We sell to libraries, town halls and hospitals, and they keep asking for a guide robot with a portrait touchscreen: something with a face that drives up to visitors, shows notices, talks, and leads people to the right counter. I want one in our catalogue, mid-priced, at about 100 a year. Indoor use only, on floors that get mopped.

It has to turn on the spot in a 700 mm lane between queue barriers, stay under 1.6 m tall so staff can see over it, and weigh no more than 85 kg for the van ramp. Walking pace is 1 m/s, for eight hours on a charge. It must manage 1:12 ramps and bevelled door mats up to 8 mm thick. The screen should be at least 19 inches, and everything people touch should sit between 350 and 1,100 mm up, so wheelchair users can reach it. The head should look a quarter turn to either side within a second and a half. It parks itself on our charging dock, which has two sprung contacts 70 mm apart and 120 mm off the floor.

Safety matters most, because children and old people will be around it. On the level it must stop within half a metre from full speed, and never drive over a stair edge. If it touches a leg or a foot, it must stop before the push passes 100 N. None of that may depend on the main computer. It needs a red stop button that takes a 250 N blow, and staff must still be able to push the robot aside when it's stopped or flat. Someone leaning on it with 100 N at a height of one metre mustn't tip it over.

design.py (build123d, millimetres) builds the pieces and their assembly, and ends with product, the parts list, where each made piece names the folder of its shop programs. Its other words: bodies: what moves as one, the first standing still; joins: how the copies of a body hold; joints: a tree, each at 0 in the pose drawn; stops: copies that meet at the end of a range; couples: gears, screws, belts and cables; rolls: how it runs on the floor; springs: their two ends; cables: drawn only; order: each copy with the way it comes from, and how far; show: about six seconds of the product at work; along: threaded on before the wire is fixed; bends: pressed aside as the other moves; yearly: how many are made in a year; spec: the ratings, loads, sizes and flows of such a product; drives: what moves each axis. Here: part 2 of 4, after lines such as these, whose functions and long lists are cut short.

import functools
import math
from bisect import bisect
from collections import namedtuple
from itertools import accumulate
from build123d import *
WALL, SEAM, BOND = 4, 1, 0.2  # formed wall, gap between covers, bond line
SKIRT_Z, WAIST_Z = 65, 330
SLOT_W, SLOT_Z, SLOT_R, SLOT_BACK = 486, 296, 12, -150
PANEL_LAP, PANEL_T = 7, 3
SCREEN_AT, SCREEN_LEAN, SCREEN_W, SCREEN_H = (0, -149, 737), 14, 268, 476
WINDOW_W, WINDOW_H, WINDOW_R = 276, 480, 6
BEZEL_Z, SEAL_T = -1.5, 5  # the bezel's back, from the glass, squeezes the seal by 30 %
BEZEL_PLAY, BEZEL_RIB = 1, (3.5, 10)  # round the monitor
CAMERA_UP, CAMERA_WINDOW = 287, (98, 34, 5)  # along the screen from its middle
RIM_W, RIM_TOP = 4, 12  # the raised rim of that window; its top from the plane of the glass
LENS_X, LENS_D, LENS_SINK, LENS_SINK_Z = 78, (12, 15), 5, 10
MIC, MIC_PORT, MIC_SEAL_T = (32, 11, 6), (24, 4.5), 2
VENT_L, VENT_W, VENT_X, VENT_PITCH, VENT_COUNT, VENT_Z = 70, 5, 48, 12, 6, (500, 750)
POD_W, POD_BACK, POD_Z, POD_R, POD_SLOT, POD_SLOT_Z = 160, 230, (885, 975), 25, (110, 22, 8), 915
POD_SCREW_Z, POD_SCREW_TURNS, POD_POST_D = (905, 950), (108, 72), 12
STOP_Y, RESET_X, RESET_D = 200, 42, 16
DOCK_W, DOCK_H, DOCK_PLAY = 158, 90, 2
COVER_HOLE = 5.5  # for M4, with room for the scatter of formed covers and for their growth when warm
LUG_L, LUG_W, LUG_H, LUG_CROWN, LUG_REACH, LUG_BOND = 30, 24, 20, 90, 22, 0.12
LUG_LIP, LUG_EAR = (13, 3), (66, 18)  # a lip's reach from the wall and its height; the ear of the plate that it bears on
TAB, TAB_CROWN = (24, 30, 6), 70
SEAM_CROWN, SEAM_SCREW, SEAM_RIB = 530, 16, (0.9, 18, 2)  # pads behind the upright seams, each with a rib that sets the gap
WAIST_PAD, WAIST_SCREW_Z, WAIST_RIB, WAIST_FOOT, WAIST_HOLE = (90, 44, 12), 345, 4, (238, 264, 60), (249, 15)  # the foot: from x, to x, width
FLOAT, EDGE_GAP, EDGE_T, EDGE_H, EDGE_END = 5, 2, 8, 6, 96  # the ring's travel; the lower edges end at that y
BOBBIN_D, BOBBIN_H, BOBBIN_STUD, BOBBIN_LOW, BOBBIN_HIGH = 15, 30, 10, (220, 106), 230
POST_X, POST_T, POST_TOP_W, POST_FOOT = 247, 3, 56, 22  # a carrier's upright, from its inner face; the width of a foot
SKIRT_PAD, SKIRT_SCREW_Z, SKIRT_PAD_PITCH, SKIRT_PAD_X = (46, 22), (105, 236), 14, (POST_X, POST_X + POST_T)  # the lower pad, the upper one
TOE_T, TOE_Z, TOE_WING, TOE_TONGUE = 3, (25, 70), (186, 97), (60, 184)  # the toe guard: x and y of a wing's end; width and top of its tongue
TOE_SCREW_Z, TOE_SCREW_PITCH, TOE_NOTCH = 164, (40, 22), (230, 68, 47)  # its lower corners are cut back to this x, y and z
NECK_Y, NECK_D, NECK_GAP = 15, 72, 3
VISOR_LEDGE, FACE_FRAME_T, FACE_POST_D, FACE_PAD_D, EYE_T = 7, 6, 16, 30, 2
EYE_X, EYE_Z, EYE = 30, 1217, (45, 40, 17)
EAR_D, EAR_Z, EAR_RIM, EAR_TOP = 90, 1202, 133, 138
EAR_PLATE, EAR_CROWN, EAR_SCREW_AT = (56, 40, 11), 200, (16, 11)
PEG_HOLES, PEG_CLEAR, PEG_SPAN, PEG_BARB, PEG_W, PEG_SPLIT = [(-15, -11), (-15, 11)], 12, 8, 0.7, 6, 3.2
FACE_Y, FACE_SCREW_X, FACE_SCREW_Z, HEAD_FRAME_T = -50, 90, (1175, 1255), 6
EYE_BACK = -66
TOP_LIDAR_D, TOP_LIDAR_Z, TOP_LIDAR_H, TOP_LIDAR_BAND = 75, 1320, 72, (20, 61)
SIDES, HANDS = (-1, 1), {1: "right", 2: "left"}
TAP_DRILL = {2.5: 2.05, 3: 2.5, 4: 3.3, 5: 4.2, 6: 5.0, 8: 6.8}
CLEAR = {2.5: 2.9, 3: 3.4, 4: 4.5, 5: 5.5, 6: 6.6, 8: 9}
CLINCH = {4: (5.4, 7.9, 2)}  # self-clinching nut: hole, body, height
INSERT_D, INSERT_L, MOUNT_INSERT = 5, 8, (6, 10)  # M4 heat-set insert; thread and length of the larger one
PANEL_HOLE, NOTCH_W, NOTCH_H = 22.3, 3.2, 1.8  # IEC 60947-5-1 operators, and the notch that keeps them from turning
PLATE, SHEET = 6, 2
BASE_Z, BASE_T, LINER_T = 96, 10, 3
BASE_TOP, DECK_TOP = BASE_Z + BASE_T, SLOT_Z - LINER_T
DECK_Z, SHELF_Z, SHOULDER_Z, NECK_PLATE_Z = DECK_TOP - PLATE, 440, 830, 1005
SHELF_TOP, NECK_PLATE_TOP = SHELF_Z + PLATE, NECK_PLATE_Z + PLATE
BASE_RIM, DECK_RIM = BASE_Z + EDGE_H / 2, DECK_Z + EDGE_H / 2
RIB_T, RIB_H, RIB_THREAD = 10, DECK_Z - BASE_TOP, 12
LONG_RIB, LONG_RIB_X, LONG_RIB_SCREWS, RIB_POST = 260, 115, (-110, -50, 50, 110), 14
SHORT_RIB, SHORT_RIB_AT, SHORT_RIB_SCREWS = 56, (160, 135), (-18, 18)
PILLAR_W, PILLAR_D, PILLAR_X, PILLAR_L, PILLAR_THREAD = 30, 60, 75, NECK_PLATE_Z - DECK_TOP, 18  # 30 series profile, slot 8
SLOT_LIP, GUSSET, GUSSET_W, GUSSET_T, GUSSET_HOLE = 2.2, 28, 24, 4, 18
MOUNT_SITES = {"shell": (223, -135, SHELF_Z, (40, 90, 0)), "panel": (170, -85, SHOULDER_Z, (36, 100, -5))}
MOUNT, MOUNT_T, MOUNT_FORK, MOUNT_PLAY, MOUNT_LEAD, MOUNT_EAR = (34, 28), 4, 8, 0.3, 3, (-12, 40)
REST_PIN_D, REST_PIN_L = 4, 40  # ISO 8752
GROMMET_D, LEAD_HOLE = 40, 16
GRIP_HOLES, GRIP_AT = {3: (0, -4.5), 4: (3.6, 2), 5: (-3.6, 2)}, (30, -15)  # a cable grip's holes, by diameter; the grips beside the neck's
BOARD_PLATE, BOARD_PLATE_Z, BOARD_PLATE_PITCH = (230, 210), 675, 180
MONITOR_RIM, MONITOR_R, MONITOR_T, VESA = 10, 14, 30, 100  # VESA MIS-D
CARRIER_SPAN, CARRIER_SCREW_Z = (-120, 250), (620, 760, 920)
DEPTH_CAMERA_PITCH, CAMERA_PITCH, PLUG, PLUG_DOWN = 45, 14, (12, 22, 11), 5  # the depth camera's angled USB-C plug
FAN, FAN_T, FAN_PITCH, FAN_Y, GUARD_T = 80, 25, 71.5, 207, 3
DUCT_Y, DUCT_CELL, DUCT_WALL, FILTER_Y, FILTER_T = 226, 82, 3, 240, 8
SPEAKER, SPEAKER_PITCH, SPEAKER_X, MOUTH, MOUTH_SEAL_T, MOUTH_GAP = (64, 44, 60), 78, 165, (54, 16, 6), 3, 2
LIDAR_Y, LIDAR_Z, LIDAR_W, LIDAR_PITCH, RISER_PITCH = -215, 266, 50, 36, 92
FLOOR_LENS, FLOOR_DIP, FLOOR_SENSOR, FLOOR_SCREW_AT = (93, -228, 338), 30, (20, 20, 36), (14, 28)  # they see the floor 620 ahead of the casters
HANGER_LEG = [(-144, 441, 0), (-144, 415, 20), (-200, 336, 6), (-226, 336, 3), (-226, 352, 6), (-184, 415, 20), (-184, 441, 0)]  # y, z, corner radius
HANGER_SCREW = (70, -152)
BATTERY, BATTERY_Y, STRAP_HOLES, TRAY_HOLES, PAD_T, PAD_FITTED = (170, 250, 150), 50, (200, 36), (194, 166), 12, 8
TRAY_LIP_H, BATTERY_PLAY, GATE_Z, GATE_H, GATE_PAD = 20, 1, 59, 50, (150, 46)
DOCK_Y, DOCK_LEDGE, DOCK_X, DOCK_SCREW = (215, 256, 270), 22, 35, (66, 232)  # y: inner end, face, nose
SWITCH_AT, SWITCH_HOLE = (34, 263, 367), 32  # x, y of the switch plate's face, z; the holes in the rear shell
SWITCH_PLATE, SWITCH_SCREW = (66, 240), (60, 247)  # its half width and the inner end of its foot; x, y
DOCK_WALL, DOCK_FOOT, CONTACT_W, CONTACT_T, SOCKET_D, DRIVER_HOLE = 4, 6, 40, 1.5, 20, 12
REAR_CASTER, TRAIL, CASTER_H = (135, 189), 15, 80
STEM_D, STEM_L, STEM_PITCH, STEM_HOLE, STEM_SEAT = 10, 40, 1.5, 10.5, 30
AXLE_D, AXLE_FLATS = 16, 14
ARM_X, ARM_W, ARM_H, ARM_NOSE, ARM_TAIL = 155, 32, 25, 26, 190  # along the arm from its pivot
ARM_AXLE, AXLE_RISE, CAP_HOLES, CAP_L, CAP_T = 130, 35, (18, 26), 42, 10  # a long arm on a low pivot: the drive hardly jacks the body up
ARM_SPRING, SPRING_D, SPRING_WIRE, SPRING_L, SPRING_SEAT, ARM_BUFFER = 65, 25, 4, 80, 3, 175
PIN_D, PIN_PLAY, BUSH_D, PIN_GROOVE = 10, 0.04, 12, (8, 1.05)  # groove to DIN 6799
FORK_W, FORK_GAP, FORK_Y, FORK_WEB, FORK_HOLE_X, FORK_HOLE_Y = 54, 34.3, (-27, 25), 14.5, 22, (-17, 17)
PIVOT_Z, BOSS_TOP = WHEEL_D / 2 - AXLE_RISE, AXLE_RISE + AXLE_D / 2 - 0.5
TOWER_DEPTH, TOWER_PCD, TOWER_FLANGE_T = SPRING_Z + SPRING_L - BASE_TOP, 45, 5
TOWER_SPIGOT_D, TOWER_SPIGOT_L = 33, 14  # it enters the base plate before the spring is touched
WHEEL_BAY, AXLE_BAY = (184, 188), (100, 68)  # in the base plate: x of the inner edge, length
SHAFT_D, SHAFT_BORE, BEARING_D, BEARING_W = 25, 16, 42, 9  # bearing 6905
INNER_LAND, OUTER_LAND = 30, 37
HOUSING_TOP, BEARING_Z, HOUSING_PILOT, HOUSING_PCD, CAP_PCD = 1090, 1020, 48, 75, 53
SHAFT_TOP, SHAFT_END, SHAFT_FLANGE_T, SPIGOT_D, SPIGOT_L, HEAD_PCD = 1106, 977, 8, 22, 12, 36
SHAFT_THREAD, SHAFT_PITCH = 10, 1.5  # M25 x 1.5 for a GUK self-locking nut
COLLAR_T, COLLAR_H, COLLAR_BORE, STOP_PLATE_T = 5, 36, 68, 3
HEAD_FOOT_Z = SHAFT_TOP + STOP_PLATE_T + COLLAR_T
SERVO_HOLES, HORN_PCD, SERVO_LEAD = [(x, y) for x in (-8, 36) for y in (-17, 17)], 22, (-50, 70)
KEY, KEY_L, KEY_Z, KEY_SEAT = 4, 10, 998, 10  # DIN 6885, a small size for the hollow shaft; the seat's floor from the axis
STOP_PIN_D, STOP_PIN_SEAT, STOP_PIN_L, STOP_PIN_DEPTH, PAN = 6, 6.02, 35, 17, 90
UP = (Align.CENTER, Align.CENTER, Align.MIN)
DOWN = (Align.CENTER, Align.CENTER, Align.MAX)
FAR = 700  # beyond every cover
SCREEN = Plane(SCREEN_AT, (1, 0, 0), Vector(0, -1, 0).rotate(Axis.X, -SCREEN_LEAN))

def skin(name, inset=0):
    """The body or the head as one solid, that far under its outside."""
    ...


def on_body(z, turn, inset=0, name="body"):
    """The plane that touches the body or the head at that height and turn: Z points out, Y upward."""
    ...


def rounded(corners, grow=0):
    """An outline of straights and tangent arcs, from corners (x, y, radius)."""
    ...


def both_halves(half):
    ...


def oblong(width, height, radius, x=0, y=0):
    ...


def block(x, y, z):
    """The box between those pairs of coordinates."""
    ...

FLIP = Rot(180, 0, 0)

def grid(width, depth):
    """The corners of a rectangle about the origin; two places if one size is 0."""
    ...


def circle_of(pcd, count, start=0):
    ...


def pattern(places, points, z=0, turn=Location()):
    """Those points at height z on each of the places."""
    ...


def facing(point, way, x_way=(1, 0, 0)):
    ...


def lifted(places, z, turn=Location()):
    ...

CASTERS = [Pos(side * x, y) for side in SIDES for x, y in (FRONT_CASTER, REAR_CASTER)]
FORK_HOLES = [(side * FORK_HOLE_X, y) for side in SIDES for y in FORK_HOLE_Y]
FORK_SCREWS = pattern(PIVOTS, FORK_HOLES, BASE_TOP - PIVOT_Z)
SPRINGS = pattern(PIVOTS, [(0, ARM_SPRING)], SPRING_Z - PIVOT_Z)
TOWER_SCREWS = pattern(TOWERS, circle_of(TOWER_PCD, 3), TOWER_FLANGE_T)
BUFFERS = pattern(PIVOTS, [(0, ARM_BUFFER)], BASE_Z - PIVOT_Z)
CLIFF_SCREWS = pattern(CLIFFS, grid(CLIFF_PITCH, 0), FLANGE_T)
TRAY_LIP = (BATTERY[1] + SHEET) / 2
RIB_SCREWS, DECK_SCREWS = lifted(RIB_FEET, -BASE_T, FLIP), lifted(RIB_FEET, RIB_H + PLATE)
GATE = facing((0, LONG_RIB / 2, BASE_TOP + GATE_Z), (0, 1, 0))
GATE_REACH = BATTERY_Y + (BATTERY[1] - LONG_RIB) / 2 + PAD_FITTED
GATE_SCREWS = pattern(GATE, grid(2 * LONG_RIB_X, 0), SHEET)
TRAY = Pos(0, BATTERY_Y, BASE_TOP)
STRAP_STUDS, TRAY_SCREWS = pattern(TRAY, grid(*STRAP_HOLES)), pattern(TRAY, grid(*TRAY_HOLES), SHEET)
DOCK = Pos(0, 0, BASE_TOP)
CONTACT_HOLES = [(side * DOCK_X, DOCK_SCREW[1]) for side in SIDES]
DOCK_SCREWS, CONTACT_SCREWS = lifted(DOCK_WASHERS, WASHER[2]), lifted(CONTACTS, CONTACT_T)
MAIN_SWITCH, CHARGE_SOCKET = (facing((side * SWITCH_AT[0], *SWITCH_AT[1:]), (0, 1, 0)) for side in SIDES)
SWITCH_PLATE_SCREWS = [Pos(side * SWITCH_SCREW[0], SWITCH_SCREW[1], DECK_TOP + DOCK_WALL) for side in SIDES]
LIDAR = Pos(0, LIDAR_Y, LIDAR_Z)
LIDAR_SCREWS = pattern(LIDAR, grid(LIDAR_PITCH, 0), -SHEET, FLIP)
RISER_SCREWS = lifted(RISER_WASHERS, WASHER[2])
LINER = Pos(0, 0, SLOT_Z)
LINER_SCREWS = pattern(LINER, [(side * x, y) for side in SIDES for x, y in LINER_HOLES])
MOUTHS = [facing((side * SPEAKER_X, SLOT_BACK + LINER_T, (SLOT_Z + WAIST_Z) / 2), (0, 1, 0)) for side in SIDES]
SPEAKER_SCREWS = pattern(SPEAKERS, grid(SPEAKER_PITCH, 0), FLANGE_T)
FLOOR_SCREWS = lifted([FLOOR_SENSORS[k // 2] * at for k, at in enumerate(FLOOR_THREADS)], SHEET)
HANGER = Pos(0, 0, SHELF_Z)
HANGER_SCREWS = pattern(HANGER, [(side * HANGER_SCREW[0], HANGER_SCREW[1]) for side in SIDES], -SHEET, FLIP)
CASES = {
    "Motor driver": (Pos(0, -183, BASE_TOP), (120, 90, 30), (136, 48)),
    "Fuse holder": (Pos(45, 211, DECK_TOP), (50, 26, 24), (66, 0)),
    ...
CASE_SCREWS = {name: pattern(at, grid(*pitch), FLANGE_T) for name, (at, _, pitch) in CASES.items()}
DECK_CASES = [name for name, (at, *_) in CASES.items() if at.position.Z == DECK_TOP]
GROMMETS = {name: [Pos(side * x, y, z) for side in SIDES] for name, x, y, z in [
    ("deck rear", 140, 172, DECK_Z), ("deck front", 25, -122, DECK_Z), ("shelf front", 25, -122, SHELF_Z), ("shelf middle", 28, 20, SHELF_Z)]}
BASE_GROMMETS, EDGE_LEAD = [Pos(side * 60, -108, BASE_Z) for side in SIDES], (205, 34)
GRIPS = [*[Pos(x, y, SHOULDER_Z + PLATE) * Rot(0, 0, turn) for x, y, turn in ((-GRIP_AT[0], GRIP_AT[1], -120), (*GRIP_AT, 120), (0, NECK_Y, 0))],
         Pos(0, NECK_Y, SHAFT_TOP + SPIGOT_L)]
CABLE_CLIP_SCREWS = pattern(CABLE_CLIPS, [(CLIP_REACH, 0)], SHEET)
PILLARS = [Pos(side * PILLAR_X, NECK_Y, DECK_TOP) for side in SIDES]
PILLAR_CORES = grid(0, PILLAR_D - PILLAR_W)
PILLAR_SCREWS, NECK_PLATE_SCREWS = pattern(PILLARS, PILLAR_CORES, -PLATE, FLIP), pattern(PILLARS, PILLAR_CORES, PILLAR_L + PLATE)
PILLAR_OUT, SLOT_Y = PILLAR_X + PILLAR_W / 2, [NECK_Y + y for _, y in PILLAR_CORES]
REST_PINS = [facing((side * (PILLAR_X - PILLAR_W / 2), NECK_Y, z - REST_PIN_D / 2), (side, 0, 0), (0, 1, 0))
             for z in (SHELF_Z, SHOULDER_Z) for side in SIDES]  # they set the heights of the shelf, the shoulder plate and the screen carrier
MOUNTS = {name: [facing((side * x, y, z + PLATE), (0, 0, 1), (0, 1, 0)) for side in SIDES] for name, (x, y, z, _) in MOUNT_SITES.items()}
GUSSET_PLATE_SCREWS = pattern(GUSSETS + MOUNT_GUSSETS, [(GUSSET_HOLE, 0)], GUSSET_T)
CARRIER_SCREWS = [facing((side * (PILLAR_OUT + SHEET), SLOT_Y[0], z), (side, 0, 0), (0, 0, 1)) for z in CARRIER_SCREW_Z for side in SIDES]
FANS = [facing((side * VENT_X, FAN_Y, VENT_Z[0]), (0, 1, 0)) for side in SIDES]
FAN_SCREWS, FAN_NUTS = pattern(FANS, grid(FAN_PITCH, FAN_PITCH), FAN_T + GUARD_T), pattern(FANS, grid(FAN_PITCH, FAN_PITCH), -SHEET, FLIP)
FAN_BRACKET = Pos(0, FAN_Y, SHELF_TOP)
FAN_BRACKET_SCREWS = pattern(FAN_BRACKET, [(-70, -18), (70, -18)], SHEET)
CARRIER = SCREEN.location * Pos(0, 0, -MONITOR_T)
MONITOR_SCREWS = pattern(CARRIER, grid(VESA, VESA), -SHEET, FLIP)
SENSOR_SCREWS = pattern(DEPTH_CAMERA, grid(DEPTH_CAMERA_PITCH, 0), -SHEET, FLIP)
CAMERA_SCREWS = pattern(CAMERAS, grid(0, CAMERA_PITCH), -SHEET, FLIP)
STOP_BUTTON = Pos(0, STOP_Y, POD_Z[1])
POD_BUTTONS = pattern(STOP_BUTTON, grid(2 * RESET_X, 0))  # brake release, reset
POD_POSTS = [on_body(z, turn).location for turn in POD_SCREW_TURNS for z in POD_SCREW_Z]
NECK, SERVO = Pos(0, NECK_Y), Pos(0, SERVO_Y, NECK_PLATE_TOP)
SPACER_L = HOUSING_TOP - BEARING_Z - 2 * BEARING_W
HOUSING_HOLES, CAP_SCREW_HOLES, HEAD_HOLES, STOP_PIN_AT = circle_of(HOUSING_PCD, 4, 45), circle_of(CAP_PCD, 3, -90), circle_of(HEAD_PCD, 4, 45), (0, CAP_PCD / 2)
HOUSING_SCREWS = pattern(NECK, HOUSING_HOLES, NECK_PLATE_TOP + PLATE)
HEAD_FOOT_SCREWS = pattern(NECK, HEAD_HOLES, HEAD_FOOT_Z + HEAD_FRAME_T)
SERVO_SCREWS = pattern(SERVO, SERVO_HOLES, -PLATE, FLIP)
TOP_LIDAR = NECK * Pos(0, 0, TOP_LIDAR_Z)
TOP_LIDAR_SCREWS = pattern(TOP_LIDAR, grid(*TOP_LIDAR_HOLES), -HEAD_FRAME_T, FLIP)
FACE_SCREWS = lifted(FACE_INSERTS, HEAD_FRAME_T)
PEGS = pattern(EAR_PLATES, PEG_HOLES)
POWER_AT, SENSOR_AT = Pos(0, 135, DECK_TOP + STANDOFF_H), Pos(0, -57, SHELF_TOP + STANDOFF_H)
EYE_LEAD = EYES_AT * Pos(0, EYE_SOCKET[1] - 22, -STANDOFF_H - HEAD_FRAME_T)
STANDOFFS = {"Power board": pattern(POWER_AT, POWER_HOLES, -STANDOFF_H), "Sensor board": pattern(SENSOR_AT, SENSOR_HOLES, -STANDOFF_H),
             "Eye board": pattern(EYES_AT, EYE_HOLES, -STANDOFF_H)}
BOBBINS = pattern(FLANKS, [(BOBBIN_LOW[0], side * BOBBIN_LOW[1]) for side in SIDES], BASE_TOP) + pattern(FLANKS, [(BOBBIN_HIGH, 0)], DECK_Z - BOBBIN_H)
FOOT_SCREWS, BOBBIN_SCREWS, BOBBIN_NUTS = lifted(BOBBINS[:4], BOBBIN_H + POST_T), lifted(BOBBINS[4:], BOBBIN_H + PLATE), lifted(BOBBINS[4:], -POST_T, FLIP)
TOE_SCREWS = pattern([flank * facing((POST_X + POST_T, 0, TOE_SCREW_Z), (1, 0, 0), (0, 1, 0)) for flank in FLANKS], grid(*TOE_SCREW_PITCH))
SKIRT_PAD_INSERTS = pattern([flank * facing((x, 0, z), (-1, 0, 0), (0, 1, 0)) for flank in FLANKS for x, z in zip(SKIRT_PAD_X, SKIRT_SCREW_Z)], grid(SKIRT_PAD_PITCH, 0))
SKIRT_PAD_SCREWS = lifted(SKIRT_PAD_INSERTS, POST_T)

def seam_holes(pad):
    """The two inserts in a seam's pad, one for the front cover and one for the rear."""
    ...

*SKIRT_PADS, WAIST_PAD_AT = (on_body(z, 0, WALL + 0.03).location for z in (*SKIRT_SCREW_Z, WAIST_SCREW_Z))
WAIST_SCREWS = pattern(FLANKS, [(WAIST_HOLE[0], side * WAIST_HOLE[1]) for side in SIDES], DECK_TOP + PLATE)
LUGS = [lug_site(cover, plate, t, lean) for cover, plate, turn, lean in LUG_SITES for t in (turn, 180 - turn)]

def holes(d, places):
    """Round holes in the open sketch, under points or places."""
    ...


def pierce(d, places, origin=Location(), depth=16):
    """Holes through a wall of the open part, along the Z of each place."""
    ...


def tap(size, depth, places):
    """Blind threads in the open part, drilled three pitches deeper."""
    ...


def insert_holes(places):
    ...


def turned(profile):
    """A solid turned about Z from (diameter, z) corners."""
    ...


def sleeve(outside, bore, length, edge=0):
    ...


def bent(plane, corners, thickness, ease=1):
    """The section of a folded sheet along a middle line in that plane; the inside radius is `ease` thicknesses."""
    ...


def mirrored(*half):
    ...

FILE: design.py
@functools.cache
def make_left_ear_cap():
    """It hides the head's screws, and snaps behind the ear plate by two split pegs, whose ramps of 45 degrees let go again."""
    back, shank, barb, root = PEG_SPLIT / 2, PEG_SPAN / 2 - 0.3, PEG_SPAN / 2 + PEG_BARB, 0.3 - EAR_PLATE[2]
    crest, rise = root - (barb - shank), EAR_TOP - EAR_RIM
    dome = (EAR_D ** 2 / 4 + rise ** 2) / (2 * rise)
    with BuildPart() as peg:
        with BuildSketch(Plane.XZ):
            Polygon((back, 10), (back, crest - 3.5), (shank - 0.5, crest - 3.5), (barb, crest - 0.5), (barb, crest), (shank, root), (shank, 10), align=None)
        extrude(amount=PEG_W / 2, both=True)
        mirror(about=Plane.YZ)
    with BuildPart() as seat:
        add(skin("head", -0.3))
        with Locations(*PEGS[:2]):
            add(peg.part, mode=Mode.SUBTRACT)
    with BuildPart() as cap:
        with Locations((EAR_TOP, NECK_Y, EAR_Z)):
            Cylinder(EAR_D / 2, 50, rotation=(0, 90, 0))
            with Locations((-dome, 0, 0)):
                Sphere(dome, rotation=(0, 0, 180), mode=Mode.INTERSECT)
        add(seat.part, mode=Mode.SUBTRACT)
    return cap.part


def make_right_ear_cap():
    with BuildPart() as cap:
        mirror(make_left_ear_cap(), Plane.YZ)
    return cap.part


@functools.cache
def make_left_eye():
    """A diffuser with a light shaft back to the lamps."""
    width, height, radius = EYE
    with BuildPart() as shaft:
        extrude(Plane.XZ.offset(-FACE_Y) * oblong(width - 3, height - 3, radius - 1.5, EYE_X, EYE_Z), 100)
        add(skin("head", EYE_T), mode=Mode.INTERSECT)
    with BuildPart() as eye:
        extrude(Plane.XZ.offset(-EYE_BACK) * oblong(*EYE, EYE_X, EYE_Z), 100)
        add(skin("head"), mode=Mode.INTERSECT)
        add(shaft.part, mode=Mode.SUBTRACT)
    return eye.part


def make_right_eye():
    with BuildPart() as eye:
        mirror(make_left_eye(), Plane.YZ)
    return eye.part


LINER_FOLD = Plane.YZ, [(y, z + side * LINER_T / 2) for side, z in zip(SIDES, (0, WAIST_Z - SLOT_Z)) for y in (SLOT_BACK + LINER_T / 2, -300)[::side]], LINER_T


def make_slot_liner():
    """Floor, back and ceiling of the lidar slot, bent hot from one sheet."""
    front, *side = [tuple(on_body(SLOT_Z, turn, WALL + FLOAT + SEAM).origin)[:2] for turn in (-90, -75, -60, -45, -25)]
    with BuildSketch() as plan:
        with BuildLine():
            ThreePointArc(front, *side[:2])
            ThreePointArc(*side[1:])
            Line(side[-1], (0, 0))
            mirror(about=Plane.YZ)
        make_face()
    with BuildPart() as liner:
        extrude(bent(*LINER_FOLD), SLOT_W / 2 - WALL - FLOAT, both=True)
        extrude(plan.sketch, FAR, both=True, mode=Mode.INTERSECT)
        extrude(oblong(LIDAR_W + 3, LIDAR_W + 3, 4, y=LIDAR_Y), FAR, both=True, mode=Mode.SUBTRACT)
        pierce(CLEAR[4], LINER_SCREWS, LINER)
        pierce(9, lifted(LINER_SCREWS, WAIST_Z - SLOT_Z), LINER)  # for the driver
        for way, mouth in zip(SIDES, MOUTHS):  # for the floor sensors and the speakers
            extrude(Plane.XY.offset(WAIST_Z - SLOT_Z) * oblong(44, 100, 4, way * FLOOR_LENS[0], FLOOR_LENS[1] - 34), LINER_T, mode=Mode.SUBTRACT)
            extrude(Plane(LINER.inverse() * mouth) * oblong(*MOUTH), -LINER_T, mode=Mode.SUBTRACT)
    return liner.part


@functools.cache
def make_lug(lean):
    """A block with a crowned pad that suits a wall of that lean. One of its lips lies against the end of the plate's ear, so it can't turn."""
    pad = Rot(0, 90 - lean, 0)
    with BuildPart() as lug:
        Box(2 * LUG_L, LUG_W, LUG_H)
        fillet(lug.edges().filter_by(Axis.Z), 6)
        Box(2 * LUG_LIP[0], LUG_W, LUG_H + 2 * LUG_LIP[1])
        with Locations((pad * Pos(0, 0, -LUG_CROWN)).position):
            Sphere(LUG_CROWN, rotation=(0, 0, 180), mode=Mode.INTERSECT)
        with Locations((-LUG_REACH, 0)):
            Hole(INSERT_D / 2)
        insert_holes([pad])
    return lug.part


def make_seam_tab():
    """Half of it is bonded behind a shell's edge; the side panel lies on the other half."""
    with BuildPart() as tab:
        extrude(oblong(*TAB[:2], 5), TAB[2], both=True)
        with Locations((0, 0, -TAB_CROWN)):
            Sphere(TAB_CROWN, rotation=(90, 0, 0), mode=Mode.INTERSECT)
    return tab.part


@functools.cache
def cover_mount(name, inset):
    """Its flange has the cover's own curve, and is bonded on the bench: the cover lies in its nest, and a jig presses each mount square to the wall.
    On the robot it slides along its plate, its fork finds a gusset, and one screw from behind draws it home."""
    (x, y, plate, (width, height, rise)), at = MOUNT_SITES[name], MOUNTS[name][1]
    back, gap = Plane.XZ.offset(-y - MOUNT_FORK), GUSSET_W / 2 + MOUNT_PLAY
    with BuildPart() as post:
        extrude(back * oblong(*MOUNT, 2, x, plate + PLATE + MOUNT[1] / 2), 100)
        split(bisect_by=Plane(at * Pos(MOUNT_FORK, 0, MOUNT_LEAD) * Rot(0, -45, 0)))
        extrude(Plane((x, y, plate)) * rounded(both_halves([(gap, 0, 0), (gap, MOUNT_FORK - MOUNT_LEAD, 0), (gap + MOUNT_LEAD, MOUNT_FORK, 0)])),
                2 * MOUNT[1], mode=Mode.SUBTRACT)
        with Locations(*lifted(at, GUSSET_HOLE, Rot(0, 90, 0))):
            Cylinder((MOUNT_INSERT[0] + 1) / 2, MOUNT_INSERT[1] + 1.5, align=DOWN, mode=Mode.SUBTRACT)
    with BuildPart() as mount:
        extrude(back * oblong(width, height, 6, x, plate + PLATE + rise), 110)
        add(skin("body", inset + MOUNT_T), mode=Mode.SUBTRACT)
        add(post.part)
        add(skin("body", inset + LUG_BOND), mode=Mode.INTERSECT)
    return mount.part


def make_left_shell_mount():
    return cover_mount("shell", WALL)


def make_left_panel_mount():
    return cover_mount("panel", WALL + BOND + PANEL_T)


def make_right_shell_mount():
    with BuildPart() as mount:
        mirror(make_left_shell_mount(), Plane.YZ)
    return mount.part


def make_right_panel_mount():
    with BuildPart() as mount:
        mirror(make_left_panel_mount(), Plane.YZ)
    return mount.part


def seam_pad(at, width, height, depth, rise=0):
    """In the open part: a crowned pad behind an upright seam. The covers' edges butt against its rib."""
    with BuildPart(mode=Mode.PRIVATE) as pad:
        extrude(oblong(width, height, 4, y=rise), depth, both=True)
        with Locations((0, 0, -SEAM_CROWN)):
            Sphere(SEAM_CROWN, rotation=(90, 0, 0), mode=Mode.INTERSECT)
        Box(*SEAM_RIB[:2], 2 * SEAM_RIB[2])
    add(at * pad.part)
    insert_holes(seam_holes(at))


def make_waist_bracket():
    """It stands on the deck at the body's widest line. The tips of both shells are screwed to it, and it backs the side panel's lower edge."""
    (inner, outer, width), top = WAIST_FOOT, WAIST_Z + SEAM + WAIST_PAD[1]
    with BuildPart() as bracket:
        extrude(Plane.XZ * rounded([(inner, DECK_TOP, 0), (outer, DECK_TOP, 0), (outer, top - 2, 0), (outer - PLATE, top - 2, 0), (inner, DECK_TOP + 2 * PLATE, 0)]),
                width / 2, both=True)
        for side in SIDES:
            add(block((inner, outer - PLATE - 2), (side * WAIST_RIB / 2, side * (width / 2 - WAIST_RIB)), (DECK_TOP + PLATE, top)), mode=Mode.SUBTRACT)
        seam_pad(WAIST_PAD_AT, *WAIST_PAD, top - WAIST_PAD[1] / 2 - WAIST_SCREW_Z)
        pierce(CLEAR[4], WAIST_SCREWS[2:])
    return bracket.part


def skirt_pad(k):
    """Both skirts are screwed to it at their seam."""
    with BuildPart() as pad:
        seam_pad(SKIRT_PADS[k], *SKIRT_PAD, 40)
        split(bisect_by=Plane.YZ.offset(SKIRT_PAD_X[k]))
        insert_holes(SKIRT_PAD_INSERTS)
    return pad.part


def make_lower_skirt_pad():
    return skirt_pad(0)


def make_upper_skirt_pad():
    return skirt_pad(1)


def pod_block(inset):
    with BuildPart() as solid:
        add(block((inset - POD_W / 2, POD_W / 2 - inset), (POD_BACK - 100, POD_BACK - inset), (POD_Z[0] + inset, POD_Z[1] - inset)))
        fillet([edge for edge in solid.edges() if edge.center().Y > POD_BACK - 99 and edge.center().Z < POD_Z[1] - inset - 1], POD_R - inset)
    return solid.part


def make_stop_pod():
    """Open toward the rear shell, to which it is screwed from inside."""
    with BuildPart() as room:
        add(pod_block(WALL))
        with Locations(*lifted(POD_POSTS, -WALL)):
            Cylinder(POD_POST_D / 2, 80, align=UP, mode=Mode.SUBTRACT)
    with BuildPart() as pod:
        add(pod_block(0))
        fillet(pod.edges().group_by(Axis.Z)[-1].sort_by(Axis.Y)[1:], WALL - 1)
        add(room.part, mode=Mode.SUBTRACT)
        add(skin("body", -LUG_BOND), mode=Mode.SUBTRACT)
        pierce(INSERT_D, POD_POSTS, depth=2 * (INSERT_L + 2))
        pierce(PANEL_HOLE, [STOP_BUTTON], depth=2 * WALL + 1)
        pierce(RESET_D + 0.3, POD_BUTTONS, depth=2 * WALL + 1)
        with Locations(STOP_BUTTON * Pos(0, PANEL_HOLE / 2)):
            Box(NOTCH_W, 2 * NOTCH_H, 4 * WALL, mode=Mode.SUBTRACT)
    return pod.part


def monitor_outline(grow=0):
    return oblong(SCREEN_W + 2 * (MONITOR_RIM + grow), SCREEN_H + 2 * (MONITOR_RIM + grow), MONITOR_R + grow)


def bezel(way):
    """The upper (way 1) or lower (way -1) half of a ribbed frame that is bonded behind the panel's window, and gives the seal a flat face."""
    with BuildPart() as half:
        with BuildSketch(Plane.XY.offset(BEZEL_Z - BEZEL_RIB[1])):
            add(monitor_outline(BEZEL_PLAY + BEZEL_RIB[0]))
            RectangleRounded(WINDOW_W, WINDOW_H, WINDOW_R, mode=Mode.SUBTRACT)
            with Locations((0, way * (FAR + LUG_BOND) / 2)):
                Rectangle(FAR, FAR, mode=Mode.INTERSECT)
        extrude(amount=MONITOR_T)
        add(SCREEN.location.inverse() * skin("body", WALL + BOND + PANEL_T + LUG_BOND), mode=Mode.INTERSECT)
        extrude(Plane.XY.offset(BEZEL_Z) * monitor_outline(BEZEL_PLAY), -BEZEL_RIB[1], mode=Mode.SUBTRACT)
    return half.part


def make_upper_bezel():
    return bezel(1)


def make_lower_bezel():
    return bezel(-1)


def make_screen_seal():
    with BuildPart() as seal:
        with BuildSketch():
            add(monitor_outline())
            RectangleRounded(WINDOW_W, WINDOW_H, WINDOW_R, mode=Mode.SUBTRACT)
        extrude(amount=SEAL_T)
    return seal.part


def make_speaker_seal():
    with BuildPart() as seal:
        with BuildSketch():
            RectangleRounded(MOUTH[0] + 10, MOUTH[1] + 10, MOUTH[2] + 5)
            RectangleRounded(*MOUTH, mode=Mode.SUBTRACT)
        extrude(amount=MOUTH_SEAL_T)
    return seal.part


def make_microphone_seal():
    with BuildPart() as seal:
        with BuildSketch():
            RectangleRounded(*MIC[:2], 2)
            SlotOverall(*MIC_PORT, mode=Mode.SUBTRACT)
        extrude(amount=MIC_SEAL_T)
    return seal.part


def make_camera_rim():
    width, height, radius = CAMERA_WINDOW
    with BuildPart() as rim:
        with BuildSketch(), Locations((0, CAMERA_UP)):
            RectangleRounded(width + 2 * RIM_W, height + 2 * RIM_W, radius + RIM_W)
            RectangleRounded(width, height, radius, mode=Mode.SUBTRACT)
        extrude(amount=RIM_TOP)
        fillet(rim.faces().sort_by(Axis.Z)[-1].edges(), 1)
        add(SCREEN.location.inverse() * skin("body", WALL), mode=Mode.SUBTRACT)
    return rim.part


def make_fan_duct():
    """Bonded behind the hatch's lower vents, it slips over both fans and holds their filter mats, which come away with the hatch."""
    with BuildPart() as duct:
        extrude(Plane.XZ.offset(-DUCT_Y) * oblong(2 * (VENT_X + DUCT_WALL) + DUCT_CELL, DUCT_CELL + 2 * DUCT_WALL, 5 + DUCT_WALL, y=VENT_Z[0]), -60)
        add(skin("body", WALL + LUG_BOND), mode=Mode.INTERSECT)
        for side in SIDES:
            extrude(Plane.XZ * oblong(DUCT_CELL, DUCT_CELL, 5, side * VENT_X, VENT_Z[0]), -FILTER_Y - FILTER_T, mode=Mode.SUBTRACT)
            extrude(Plane.XZ * oblong(FAN - 4, FAN - 4, 3, side * VENT_X, VENT_Z[0]), -FAR, mode=Mode.SUBTRACT)
        extrude(Plane.XZ * oblong(2 * (VENT_X - DUCT_WALL) - DUCT_CELL, DUCT_CELL, 3, y=VENT_Z[0]), -FAR, mode=Mode.SUBTRACT)
    return duct.part


def make_dock_block():
    inner, face, nose = DOCK_Y
    with BuildPart() as dock:
        extrude(Plane.XZ.offset(-nose) * oblong(DOCK_W, DOCK_H, 7, y=DOCK_H / 2), nose - face + DOCK_WALL)
        extrude(Plane.XZ.offset(-nose) * oblong(DOCK_W - 6, DOCK_H - DOCK_LEDGE - 3, 4, y=(DOCK_H + DOCK_LEDGE - 3) / 2), nose - face, mode=Mode.SUBTRACT)
        add(block((7 - DOCK_W / 2, DOCK_W / 2 - 7), (inner, face), (0, DOCK_FOOT)))
        for x, _ in CONTACT_HOLES:
            across = (x - CONTACT_W / 2 - 0.3, x + CONTACT_W / 2 + 0.3)
            add(block(across, (inner, face), (0, DOCK_LEDGE)))
            add(block(across, (face, nose + CONTACT_T - 0.2), (0, DOCK_LEDGE - 2 * CONTACT_T)))  # backs the contact against the dock's push
            add(block(across, (inner, face), (DOCK_LEDGE, DOCK_LEDGE + CONTACT_T + 0.7)), mode=Mode.SUBTRACT)
        insert_holes([(x, y, DOCK_LEDGE) for x, y in CONTACT_HOLES])
        pierce(CLEAR[4], DOCK_SCREWS, DOCK)
    return dock.part


def make_sensor_window():
    width, height, radius = CAMERA_WINDOW
    with BuildPart() as window:
        extrude(oblong(width - 2 * BOND, height - 2 * BOND, radius - BOND), SHEET)
    return window.part


# ================================================================ frame
def lug_ears(plate):
    """In the open sketch: an ear with a screw hole for each cover lug on that plate."""
    feet = [lug.foot for lug in LUGS if lug.plate == plate]
    for foot in feet:
        with Locations(Plane((foot.position.X, foot.position.Y), Plane(foot).x_dir).location * Pos(LUG_REACH - LUG_LIP[0] - BOND, 0)):
            RectangleRounded(*LUG_EAR, 2, align=(Align.MAX, Align.CENTER))
    holes(COVER_HOLE, feet)


def mount_ears(name):
    """In the open sketch: an ear with a tapped hole for each gusset of those cover mounts."""
    for at in MOUNTS[name]:
        add(oblong(MOUNT[0], MOUNT_EAR[1] - MOUNT_EAR[0], 6, at.position.X, at.position.Y + sum(MOUNT_EAR) / 2))
    holes(6, pattern(MOUNTS[name], [(GUSSET_HOLE, 0)]))


def rim_outline(z, gap=EDGE_GAP + EDGE_T):
    """Arcs that follow the skirt at that height, that far from its inside."""
    points = [tuple(on_body(z, turn, WALL + gap).origin)[:2] for turn in range(-90, 91, 15)]
    with BuildSketch(mode=Mode.PRIVATE) as outline:
        with BuildLine():
            for k in range(0, len(points) - 1, 2):
                ThreePointArc(*points[k:k + 3])
            mirror(about=Plane.YZ)
        make_face()
    return outline.sketch


def case_holes(*names):
    holes(4, [at for name in names for at in CASE_SCREWS[name]])


def make_base_plate():
    with BuildPart() as plate:
        with BuildSketch():
            add(rim_outline(BASE_RIM))
            add([oblong(100, length, 6, side * (x + 50)) for side in SIDES for x, length in (WHEEL_BAY, AXLE_BAY)], mode=Mode.SUBTRACT)
            holes(GROMMET_D, BASE_GROMMETS)
            holes(TOWER_SPIGOT_D + 0.5, SPRINGS)
            holes(CLEAR[5], RIB_SCREWS + FORK_SCREWS)
            holes(STEM_HOLE, CASTERS)
            holes(6, BUFFERS)
            holes(5, TRAY_SCREWS)
            holes(4, TOWER_SCREWS + DOCK_SCREWS + BOBBINS[:4])
            holes(3, CLIFF_SCREWS + CABLE_CLIP_SCREWS)
            case_holes("Motor driver")
        extrude(amount=BASE_T)
    return plate.part


def make_deck():
    with BuildPart() as deck:
        with BuildSketch():
            add(rim_outline(DECK_RIM))
            add([oblong(LIDAR_W + 4, LIDAR_W + 4, 4, y=LIDAR_Y), oblong(80, 80, 15, y=25), oblong(110, 50, 15, y=POWER_AT.position.Y)], mode=Mode.SUBTRACT)
            holes(GROMMET_D, GROMMETS["deck rear"] + GROMMETS["deck front"])
            holes(LEAD_HOLE, [EDGE_LEAD])
            holes(DRIVER_HOLE, DOCK_SCREWS)
            holes(CLEAR[8], PILLAR_SCREWS)
            holes(CLEAR[5], DECK_SCREWS)
            holes(CLEAR[4], BOBBINS[4:])
            holes(6, GUSSET_PLATE_SCREWS[:4])
            holes(4, RISER_SCREWS + LINER_SCREWS + SPEAKER_SCREWS + WAIST_SCREWS + SWITCH_PLATE_SCREWS)
            holes(3, STANDOFFS["Power board"])
            case_holes(*DECK_CASES)
        extrude(amount=PLATE)
    return deck.part


def make_shelf():
    with BuildPart() as shelf:
        with BuildSketch():
            add(rounded(both_halves([(228, -160, 110), (228, 228, 190)])))
            lug_ears(SHELF_Z)
            mount_ears("shell")
            for side in SIDES:
                add([oblong(PILLAR_W + 2, PILLAR_D + 2, 3, side * PILLAR_X, NECK_Y), oblong(80, 70, 20, side * 140, -90),
                     oblong(110, 60, 20, side * 70, 120)], mode=Mode.SUBTRACT)
            holes(GROMMET_D, GROMMETS["shelf front"] + GROMMETS["shelf middle"])
            holes(6, GUSSET_PLATE_SCREWS[4:8])
            holes(4, FAN_BRACKET_SCREWS + HANGER_SCREWS)
            holes(3, STANDOFFS["Sensor board"])
            case_holes("Router", "Amplifier")
        extrude(amount=PLATE)
    return shelf.part


def make_shoulder_plate():
    """Open toward the front for the screen and its carrier. A tongue between the pillars holds the cable grips."""
    with BuildPart() as plate:
        with BuildSketch():
            add(rounded(both_halves([(195, -85, 25), (195, 178, 150)])))
            lug_ears(SHOULDER_Z)
            mount_ears("panel")
            add(oblong(2 * (PILLAR_OUT + 4), 200, 4, y=NECK_Y + PILLAR_D / 2 - 99), mode=Mode.SUBTRACT)
            for side in SIDES:
                add([oblong(44, 110, 20, side * 148, 10), oblong(100, 50, 20, side * 62, 112)], mode=Mode.SUBTRACT)
            add(oblong(2 * GRIP_AT[0] + 32, 92, 8, y=NECK_Y))
            holes(LEAD_HOLE, GRIPS[:3])
            holes(6, GUSSET_PLATE_SCREWS[8:])
        extrude(amount=PLATE)
    return plate.part


def make_neck_plate():
    with BuildPart() as plate:
        with BuildSketch():
            add(rounded(both_halves([(120, -26, 25), (120, 126, 45)])))
            lug_ears(NECK_PLATE_Z)
            holes(HOUSING_PILOT + 0.3, [NECK])
            holes(31, [SERVO])
            holes(LEAD_HOLE, [SERVO_LEAD])
            holes(CLEAR[8], NECK_PLATE_SCREWS)
            holes(CLEAR[2.5], SERVO_SCREWS)
            holes(4, HOUSING_SCREWS)
        extrude(amount=PLATE)
    return plate.part

def make_computer_plate():
    with BuildPart() as plate:
        with BuildSketch():
            RectangleRounded(*BOARD_PLATE, 15)
            RectangleRounded(110, 110, 20, mode=Mode.SUBTRACT)
            holes(CLEAR[6], grid(2 * PILLAR_X, BOARD_PLATE_PITCH))
            holes(4, grid(*CASES["Computer"][2]))
        extrude(amount=PLATE)
    return plate.part


def rib_outline(length):
    count = max(1, length // 60)
    with BuildSketch() as outline:
        with Locations((0, RIB_H / 2)):
            Rectangle(length, RIB_H)
            with GridLocations((length - RIB_POST) / count, 0, count, 1):
                RectangleRounded((length - RIB_POST) / count - RIB_POST, RIB_H - 44, 10, mode=Mode.SUBTRACT)
    return outline.sketch


def rib(length, screws):
    with BuildPart() as part:
        extrude(Plane.XZ * rib_outline(length), RIB_T / 2, both=True)
        tap(5, RIB_THREAD, [at for x in screws for at in (Pos(x, 0, RIB_H), Pos(x, 0) * FLIP)])
    return part.part


def make_long_rib():
    with BuildPart() as part:
        add(rib(LONG_RIB, LONG_RIB_SCREWS))
        pierce(5, [Pos(LONG_RIB / 2, 0, GATE_Z) * Rot(0, 90, 0)], depth=3 * RIB_POST)
    return part.part


def make_short_rib():
    return rib(SHORT_RIB, SHORT_RIB_SCREWS)


def pillar_section():
    slot = rounded(both_halves([(4, -9, 0), (8.25, -4.6, 0), (8.25, -SLOT_LIP, 0), (4.1, -SLOT_LIP, 0), (4.1, 1, 0)]))
    with BuildSketch() as section:
        RectangleRounded(PILLAR_W, PILLAR_D, 2)
        with Locations(*[Pos(core) * Rot(0, 0, turn) * Pos(0, PILLAR_W / 2) for core, end in zip(PILLAR_CORES, (180, 0)) for turn in (90, -90, end)]):
            add(slot, mode=Mode.SUBTRACT)
        add(rounded(both_halves([(5, -9, 0), (9.5, -4.5, 0), (12.8, -4.5, 0), (12.8, 4.5, 0), (9.5, 4.5, 0), (5, 9, 0)])), mode=Mode.SUBTRACT)
        holes(TAP_DRILL[8], PILLAR_CORES)
    return section.sketch


def make_pillar():
    with BuildPart() as pillar:
        extrude(pillar_section(), PILLAR_L)
        tap(8, PILLAR_THREAD, pattern([FLIP, Pos(0, 0, PILLAR_L)], PILLAR_CORES))
        pierce(REST_PIN_D, REST_PINS[1::2], PILLARS[1], 2 * REST_PIN_L)
    return pillar.part


# Folded sheets: plane of the section, its middle line, thickness
STRAP_LEG, RISER_LEG, RISER_TOP, WING = (BATTERY[0] + SHEET) / 2 + BATTERY_PLAY, LIDAR_W / 2 + 7, DECK_Z - LIDAR_Z - SHEET / 2, PILLAR_OUT + SHEET / 2
FRAME_FRONT, FRAME_TOP = FACE_Y - NECK_Y + HEAD_FRAME_T / 2, TOP_LIDAR_Z - HEAD_FOOT_Z - HEAD_FRAME_T / 2
HANGER_X, CONTACT_REACH = FLOOR_LENS[0] + (FLOOR_SENSOR[0] + SHEET) / 2, DOCK_Y[2] - DOCK_SCREW[1] + 1.5 * CONTACT_T
TRAY_FOLD = Plane.YZ, [(-TRAY_LIP, TRAY_LIP_H), (-TRAY_LIP, SHEET / 2), (TRAY_LIP, SHEET / 2)], SHEET
STRAP_FOLD = Plane.XZ, mirrored((STRAP_LEG, BATTERY[2] + BATTERY_PLAY + SHEET / 2), (STRAP_LEG, SHEET / 2), (STRAP_HOLES[0] / 2 + 8, SHEET / 2)), SHEET
GATE_FOLD = Plane.XZ, mirrored((STRAP_LEG, GATE_REACH + SHEET / 2), (STRAP_LEG, SHEET / 2), (LONG_RIB_X + 9, SHEET / 2)), SHEET
POST_LOW, POST_HIGH = BASE_TOP + BOBBIN_H + POST_T / 2, DECK_Z - BOBBIN_H - POST_T / 2
POST_FOLD = Plane.XZ, [(BOBBIN_LOW[0] - POST_FOOT / 2, POST_LOW), (POST_X + POST_T / 2, POST_LOW), (POST_X + POST_T / 2, POST_HIGH),
                       (BOBBIN_HIGH - POST_FOOT / 2, POST_HIGH)], POST_T
TOE_FOLD = Plane.XY.offset(TOE_Z[0]), [(x, side * TOE_WING[1]) for side in SIDES for x in (POST_X - TOE_T / 2, TOE_WING[0])[::side]], TOE_T, 3
RISER_FOLD = Plane.XZ, mirrored((RISER_LEG, -SHEET / 2), (RISER_LEG, RISER_TOP), (RISER_PITCH / 2 + 8, RISER_TOP)), SHEET
CONTACT_FOLD = Plane.YZ, [(-16, CONTACT_T / 2), (CONTACT_REACH, CONTACT_T / 2), (CONTACT_REACH, -18)], CONTACT_T
SWITCH_FOLD = Plane.YZ, [(SWITCH_PLATE[1], DECK_TOP + DOCK_WALL / 2), (SWITCH_AT[1] - DOCK_WALL / 2, DECK_TOP + DOCK_WALL / 2),
                         (SWITCH_AT[1] - DOCK_WALL / 2, SWITCH_AT[2] + 22)], DOCK_WALL
CARRIER_FOLD = Plane.XZ.offset(-CARRIER_SPAN[1]), mirrored((WING, -SHEET / 2), (WING, -200)), SHEET
FAN_FOLD = Plane.YZ, [(-28, SHEET / 2), (-SHEET / 2, SHEET / 2), (-SHEET / 2, VENT_Z[0] - SHELF_TOP + 46)], SHEET
HANGER_FOLD = Plane.XZ.offset(-HANGER_SCREW[1]), mirrored((HANGER_X, -SHEET / 2), (HANGER_X, -120)), SHEET
FRAME_FOLD = Plane.YZ, [(25, HEAD_FRAME_T / 2), (FRAME_FRONT, HEAD_FRAME_T / 2), (FRAME_FRONT, FRAME_TOP), (36, FRAME_TOP)], HEAD_FRAME_T, 1.5


def make_battery_tray():
    """It stays in the robot. With the rear skirt off, the dock block swung aside on its leads and the gate off, the unplugged battery
    slides straight out to the back by its grip."""
    with BuildPart() as tray:
        extrude(bent(*TRAY_FOLD), STRAP_HOLES[0] / 2 + 8, both=True)
        pierce(4, STRAP_STUDS, TRAY)
        pierce(CLEAR[5], TRAY_SCREWS, TRAY)
    return tray.part


def make_battery_strap():
    """A hoop that the battery slides through."""
    with BuildPart() as strap:
        extrude(bent(*STRAP_FOLD), 30, both=True)
        pierce(CLEAR[4], STRAP_STUDS, TRAY)
    return strap.part


def make_battery_gate():
    """Two screws from behind draw it to the long ribs; its pad presses the battery against the tray's lip."""
    with BuildPart() as gate:
        extrude(bent(*GATE_FOLD), GATE_H / 2, both=True)
        pierce(CLEAR[5], GATE_SCREWS, GATE)
    return gate.part


def make_battery_pad():
    with BuildPart() as pad:
        extrude(oblong(*GATE_PAD, 4), PAD_T)
    return pad.part


def make_toe_guard():
    """It hangs from the floating skirt round three sides of a drive wheel: a foot under the skirt meets it, and trips the bumper."""
    with BuildPart() as guard:
        extrude(bent(*TOE_FOLD), TOE_Z[1] - TOE_Z[0], dir=(0, 0, 1))
        extrude(Plane.YZ.offset(POST_X) * oblong(TOE_TONGUE[0], TOE_TONGUE[1] - TOE_Z[0], 6, y=(TOE_TONGUE[1] + TOE_Z[0]) / 2), -TOE_T)
        for side in SIDES:
            add(block((TOE_NOTCH[0], FAR), (side * TOE_NOTCH[1], side * FAR), (0, TOE_NOTCH[2])), mode=Mode.SUBTRACT)
        fillet(guard.edges().group_by(Axis.Z)[0].group_by(SortBy.LENGTH)[0], 6)
        pierce(4, TOE_SCREWS)
        pierce(CLEAR[4], SKIRT_PAD_SCREWS)
    return guard.part


def make_skirt_carrier():
    """Its feet stand on two bobbins, astride the wheel, and its head hangs under a third."""
    half, knee = BOBBIN_LOW[1] + POST_FOOT / 2, POST_LOW + 2.5 * POST_T
    with BuildPart() as carrier:
        extrude(bent(*POST_FOLD), half, both=True)
        with BuildSketch(Plane.YZ):
            add(rounded(both_halves([(half - POST_FOOT, knee, 0), (half - POST_FOOT, BASE_TOP, 0), (half, BASE_TOP, 0), (half, knee + POST_FOOT, 15),
                                     (POST_TOP_W / 2, POST_HIGH - POST_FOOT, 15), (POST_TOP_W / 2, DECK_Z, 0)])))
        extrude(amount=FAR, both=True, mode=Mode.INTERSECT)
        pierce(CLEAR[4], FOOT_SCREWS + BOBBIN_NUTS + TOE_SCREWS + SKIRT_PAD_SCREWS)
    return carrier.part


def make_lidar_riser():
    with BuildPart() as riser:
        extrude(bent(*RISER_FOLD), LIDAR_W / 2, both=True)
        pierce(CLEAR[3], LIDAR_SCREWS, LIDAR)
        pierce(CLEAR[4], RISER_SCREWS, LIDAR)
    return riser.part


def make_dock_contact():
    with BuildPart() as contact:
        extrude(bent(*CONTACT_FOLD), CONTACT_W / 2, both=True)
        Hole(CLEAR[4] / 2)
    return contact.part


def make_switch_plate():
    """It stands on the deck and holds the main switch and the charging socket, so a plug's push doesn't bend the rear shell."""
    with BuildPart() as plate:
        extrude(bent(*SWITCH_FOLD), SWITCH_PLATE[0], both=True)
        pierce(CLEAR[4], SWITCH_PLATE_SCREWS)
        for at, d in ((MAIN_SWITCH, PANEL_HOLE), (CHARGE_SOCKET, SOCKET_D + 0.3)):
            pierce(d, [at])
            with Locations(at * Pos(0, d / 2)):
                Box(NOTCH_W, 2 * NOTCH_H, 4 * DOCK_WALL, mode=Mode.SUBTRACT)
    return plate.part


def make_screen_carrier():
    """A channel whose web carries the screen and the cameras, and whose tapered wings lie on the pillars, notched over their upper pins."""
    low, high = CARRIER_SPAN
    with BuildPart() as carrier:
        extrude(bent(*CARRIER_FOLD), high - low, dir=(0, -1, 0))
        split(bisect_by=Plane(CARRIER.inverse() * facing((0, NECK_Y + REST_PIN_D / 2 + 0.5, 0), (0, -1, 0))))
        with BuildSketch(Plane(CARRIER.inverse() * REST_PINS[-1])):
            SlotCenterPoint((REST_PIN_D, 0), (0, 0), REST_PIN_D + 0.2)
        extrude(amount=FAR, both=True, mode=Mode.SUBTRACT)
        with BuildSketch():
            add(rounded(both_halves([(LENS_X + 8, high - 1, 0), (LENS_X + 8, CAMERA_UP + 17, 4)])))
            add(oblong(PLUG[0] + 4, PLUG[1] + 4, 3, y=CAMERA_UP - PLUG_DOWN), mode=Mode.SUBTRACT)
            for side in SIDES:  # the small cameras' leads slide in from the edge
                SlotCenterPoint((side * (LENS_X + 8), CAMERA_UP), (side * LENS_X, CAMERA_UP), 5, mode=Mode.SUBTRACT)
        extrude(amount=-SHEET)
        with BuildSketch(Plane.YZ):
            add([oblong(130, 70, 20, -20, -68), oblong(130, 40, 15, 140, -50)])
        extrude(amount=FAR, both=True, mode=Mode.SUBTRACT)
        extrude(oblong(110, 130, 20, y=155), -SHEET, mode=Mode.SUBTRACT)
        pierce(CLEAR[6], CARRIER_SCREWS, CARRIER)
        pierce(CLEAR[4], MONITOR_SCREWS, CARRIER)
        pierce(CLEAR[3], SENSOR_SCREWS, CARRIER)
        pierce(CLEAR[2.5], CAMERA_SCREWS, CARRIER)
    return carrier.part


def make_fan_bracket():
    with BuildPart() as bracket:
        extrude(bent(*FAN_FOLD), VENT_X + 46, both=True)
        pierce(FAN - 4, FANS, FAN_BRACKET, 2 * SHEET)
        pierce(CLINCH[4][0], FAN_NUTS, FAN_BRACKET)
        pierce(CLEAR[4], FAN_BRACKET_SCREWS, FAN_BRACKET)
    return bracket.part


def make_sensor_hanger():
    """It hangs under the shelf and holds the two floor sensors, which look forward and down through the lidar slot."""
    with BuildPart() as hanger:
        extrude(bent(*HANGER_FOLD), 100, both=True)
        extrude(HANGER.inverse() * (Plane.YZ * rounded(HANGER_LEG)), FAR, both=True, mode=Mode.INTERSECT)
        pierce(CLEAR[4], HANGER_SCREWS, HANGER)
        pierce(CLEAR[3], FLOOR_SCREWS, HANGER)
    return hanger.part


def make_head_frame():
    """A C whose foot sits on the neck, whose upright carries the face and whose top carries the lidar."""
    origin, top, half, wing = NECK * Pos(0, 0, HEAD_FOOT_Z), FRAME_TOP + HEAD_FRAME_T, 38, FACE_SCREW_X + 8
    low, high = FACE_SCREW_Z[0] - HEAD_FOOT_Z - 10, FACE_SCREW_Z[1] - HEAD_FOOT_Z + 10
    with BuildPart() as frame:
        extrude(bent(*FRAME_FOLD), FACE_SCREW_X + 20, both=True)
        extrude(Plane.XZ * rounded(both_halves([(half, -1, 0), (half, low, 20), (wing, low, 6), (wing, high, 6), (half, high, 20), (half, top, 0)])),
                100, both=True, mode=Mode.INTERSECT)
        pierce(SPIGOT_D + 0.3, [origin], origin)
        pierce(48, [TOP_LIDAR], origin)
        pierce(LEAD_HOLE, [EYE_LEAD], origin)
        pierce(CLEAR[4], HEAD_FOOT_SCREWS + FACE_SCREWS, origin)
        pierce(CLEAR[3], TOP_LIDAR_SCREWS, origin)
        pierce(3, STANDOFFS["Eye board"], origin)
    return frame.part


# ================================================================ suspension
def make_swing_arm():
    top = ARM_H / 2
    with BuildPart() as arm:
        extrude(oblong(ARM_W, ARM_NOSE + ARM_TAIL, 3, y=(ARM_TAIL - ARM_NOSE) / 2), top, both=True)
        with Locations((0, ARM_AXLE)):
            Box(ARM_W, CAP_L, BOSS_TOP, align=UP)
        with Locations((0, ARM_AXLE, AXLE_RISE - AXLE_D / 2)):
            Box(ARM_W, AXLE_FLATS, ARM_H, align=UP, mode=Mode.SUBTRACT)
        with Locations((0, ARM_SPRING, top)):
            Cylinder(SPRING_D / 2 + 0.5, SPRING_SEAT, align=DOWN, mode=Mode.SUBTRACT)
        with Locations(*[Rot(0, 90 * side, 0) * Pos(0, 0, ARM_W / 2) for side in SIDES]):
            CounterSinkHole(BUSH_D / 2, BUSH_D / 2 + 0.4, counter_sink_angle=90)
        tap(5, 16, [(x, ARM_AXLE + y, BOSS_TOP) for x, y in grid(*CAP_HOLES)])
    return arm.part


def make_pivot_fork():
    """Its web stops the arm's nose when the wheel hangs, and the arm's back when the buffer is squeezed by a third."""
    top = BASE_Z - PIVOT_Z
    with BuildPart() as fork:
        extrude(Plane.XY.offset(top) * oblong(FORK_W, FORK_Y[1] - FORK_Y[0], 3, y=sum(FORK_Y) / 2), -top - ARM_H / 2)
        add(block((-FORK_GAP / 2, FORK_GAP / 2), FORK_Y, (-ARM_H, FORK_WEB)), mode=Mode.SUBTRACT)
        with Locations(*[Rot(0, 90 * side, 0) * Pos(0, 0, FORK_W / 2) for side in SIDES]):
            CounterSinkHole(PIN_D / 2, PIN_D / 2 + 0.4, counter_sink_angle=90)
        tap(5, 12, [(x, y, top) for x, y in FORK_HOLES])
    return fork.part


def make_axle_cap():
    """It bears on the axle, 0.5 clear of the arm; its screws are drawn to 4 Nm."""
    with BuildPart() as cap:
        with BuildSketch():
            RectangleRounded(ARM_W, CAP_L, 3)
            holes(CLEAR[5], grid(*CAP_HOLES))
        extrude(amount=CAP_T)
    return cap.part


# Turned profiles are (diameter, z), each from the end that faces the tool.
PIN_OUTSIDE = [(PIN_D - PIN_PLAY - 1.6, FORK_W + 4), (PIN_D - PIN_PLAY, FORK_W + 3.2), (PIN_D - PIN_PLAY, 0), (15, 0), (15, -3)]
TOWER_OUTSIDE = [(32, TOWER_DEPTH + 4), (34, TOWER_DEPTH + 3), (34, TOWER_FLANGE_T), (56, TOWER_FLANGE_T), (56, 0)]
TOWER_SPIGOT = [(TOWER_SPIGOT_D - 1.6, -TOWER_SPIGOT_L), (TOWER_SPIGOT_D, 0.8 - TOWER_SPIGOT_L), (TOWER_SPIGOT_D, 0)]
TOWER_INSIDE = [(30, -TOWER_SPIGOT_L), (29, 0.5 - TOWER_SPIGOT_L), (29, TOWER_DEPTH - 7), (SPRING_D + 1, TOWER_DEPTH - 4), (SPRING_D + 1, TOWER_DEPTH),
                (16, TOWER_DEPTH), (16, TOWER_DEPTH + 4)]


def make_pivot_pin():
    with BuildPart() as pin:
        add(turned([(0, PIN_OUTSIDE[0][1]), *PIN_OUTSIDE, (0, PIN_OUTSIDE[-1][1])]))
        with Locations((0, 0, FORK_W + 0.2)):
            add(sleeve(2 * PIN_D, *PIN_GROOVE), mode=Mode.SUBTRACT)
    return pin.part


def make_spring_tower():
    """On the free spring it stands 12 over the base plate, or 7 with the wheel hanging. Its screws reach 20, so they draw it down and let it off."""
    with BuildPart() as tower:
        add(turned(TOWER_OUTSIDE + TOWER_SPIGOT[::-1] + TOWER_INSIDE))
        with Locations(*circle_of(TOWER_PCD, 3)):
            Hole(CLEAR[4] / 2)
    return tower.part


def make_caster_spacer():
    with BuildPart() as spacer:
        Cylinder(STEM_SEAT / 2, BASE_Z - CASTER_H, align=UP)
        chamfer(spacer.edges().filter_by(GeomType.CIRCLE), 0.3)
        Hole(STEM_HOLE / 2)
    return spacer.part


# ================================================================ neck
HOUSING_H, SHAFT_L = HOUSING_TOP - NECK_PLATE_TOP, SHAFT_TOP - SHAFT_END
HOUSING_OUTSIDE = [(63, HOUSING_H), (64, HOUSING_H - 0.5), (64, PLATE), (83, PLATE), (84, PLATE - 0.5), (84, 0)]
HOUSING_FOOT = [(HOUSING_PILOT - 1.6, -5), (HOUSING_PILOT, -4.2), (HOUSING_PILOT, 0)]
HOUSING_INSIDE = [(BEARING_D + 1, HOUSING_H), (BEARING_D, HOUSING_H - 0.8), (BEARING_D, BEARING_Z - NECK_PLATE_TOP),
                  (OUTER_LAND, BEARING_Z - NECK_PLATE_TOP), (OUTER_LAND, -5)]
SHAFT_OUTSIDE = [(SHAFT_D - 2, -SHAFT_L), (SHAFT_D, 1 - SHAFT_L), (SHAFT_D, HOUSING_TOP - SHAFT_TOP), (INNER_LAND, HOUSING_TOP - SHAFT_TOP),
                 (INNER_LAND, -SHAFT_FLANGE_T), (44, -SHAFT_FLANGE_T), (44, 0)]
SHAFT_SPIGOT = [(SPIGOT_D - 1.6, SPIGOT_L), (SPIGOT_D, SPIGOT_L - 0.8), (SPIGOT_D, 0)]
SHAFT_RELIEF, SHAFT_MOUTH = (22.7, 3), 1.5  # the mouth's chamfer spares the cables
COLLAR_OUTSIDE = [(NECK_D - 0.6, -COLLAR_H), (NECK_D, 0.3 - COLLAR_H), (NECK_D, 0)]
COLLAR_INSIDE = [(COLLAR_BORE + 1, -COLLAR_H), (COLLAR_BORE, 0.5 - COLLAR_H), (COLLAR_BORE, -COLLAR_T), (SPIGOT_D + 0.1, -COLLAR_T), (SPIGOT_D + 0.1, 0)]


def make_neck_housing():
    """The stop pin slips in with retaining compound, which leaves the bearing's seat beside it round, and stands on the floor of its hole."""
    with BuildPart() as housing:
        add(turned(HOUSING_OUTSIDE + HOUSING_FOOT[::-1] + HOUSING_INSIDE[::-1]))
        with Locations(*HOUSING_HOLES):
            Hole(CLEAR[4] / 2)
        tap(3, 8, [(x, y, HOUSING_H) for x, y in CAP_SCREW_HOLES])
        with Locations((*STOP_PIN_AT, HOUSING_H)):
            Cylinder(STOP_PIN_SEAT / 2, STOP_PIN_DEPTH, align=DOWN, mode=Mode.SUBTRACT)
    return housing.part


def make_neck_shaft():
    with BuildPart() as shaft:
        add(turned([(SHAFT_BORE, SHAFT_MOUTH - SHAFT_L), (SHAFT_BORE + 2 * SHAFT_MOUTH, -SHAFT_L), *SHAFT_OUTSIDE, *SHAFT_SPIGOT[::-1], (SHAFT_BORE, SPIGOT_L)]))
        with Locations((0, 0, SHAFT_THREAD - SHAFT_L)):
            add(sleeve(2 * SHAFT_D, *SHAFT_RELIEF), mode=Mode.SUBTRACT)
        with BuildSketch(Plane.YZ.offset(KEY_SEAT)):
            with Locations((0, KEY_Z - SHAFT_TOP)):
                SlotOverall(KEY_L, KEY, rotation=90)
        extrude(amount=KEY, mode=Mode.SUBTRACT)
        with Locations(*HEAD_HOLES):
            Hole(4 / 2)
    return shaft.part


def make_neck_collar():
    """The neck that shows. The head's screws clamp through its web."""
    with BuildPart() as collar:
        add(turned(COLLAR_OUTSIDE + COLLAR_INSIDE[::-1]))
        with Locations(*HEAD_HOLES):
            Hole(CLEAR[4] / 2)
    return collar.part


def make_outer_spacer():
    return sleeve(BEARING_D - 0.2, OUTER_LAND, SPACER_L, 0.3)


def make_inner_spacer():
    return sleeve(INNER_LAND, SHAFT_D + 0.1, SPACER_L, 0.3)
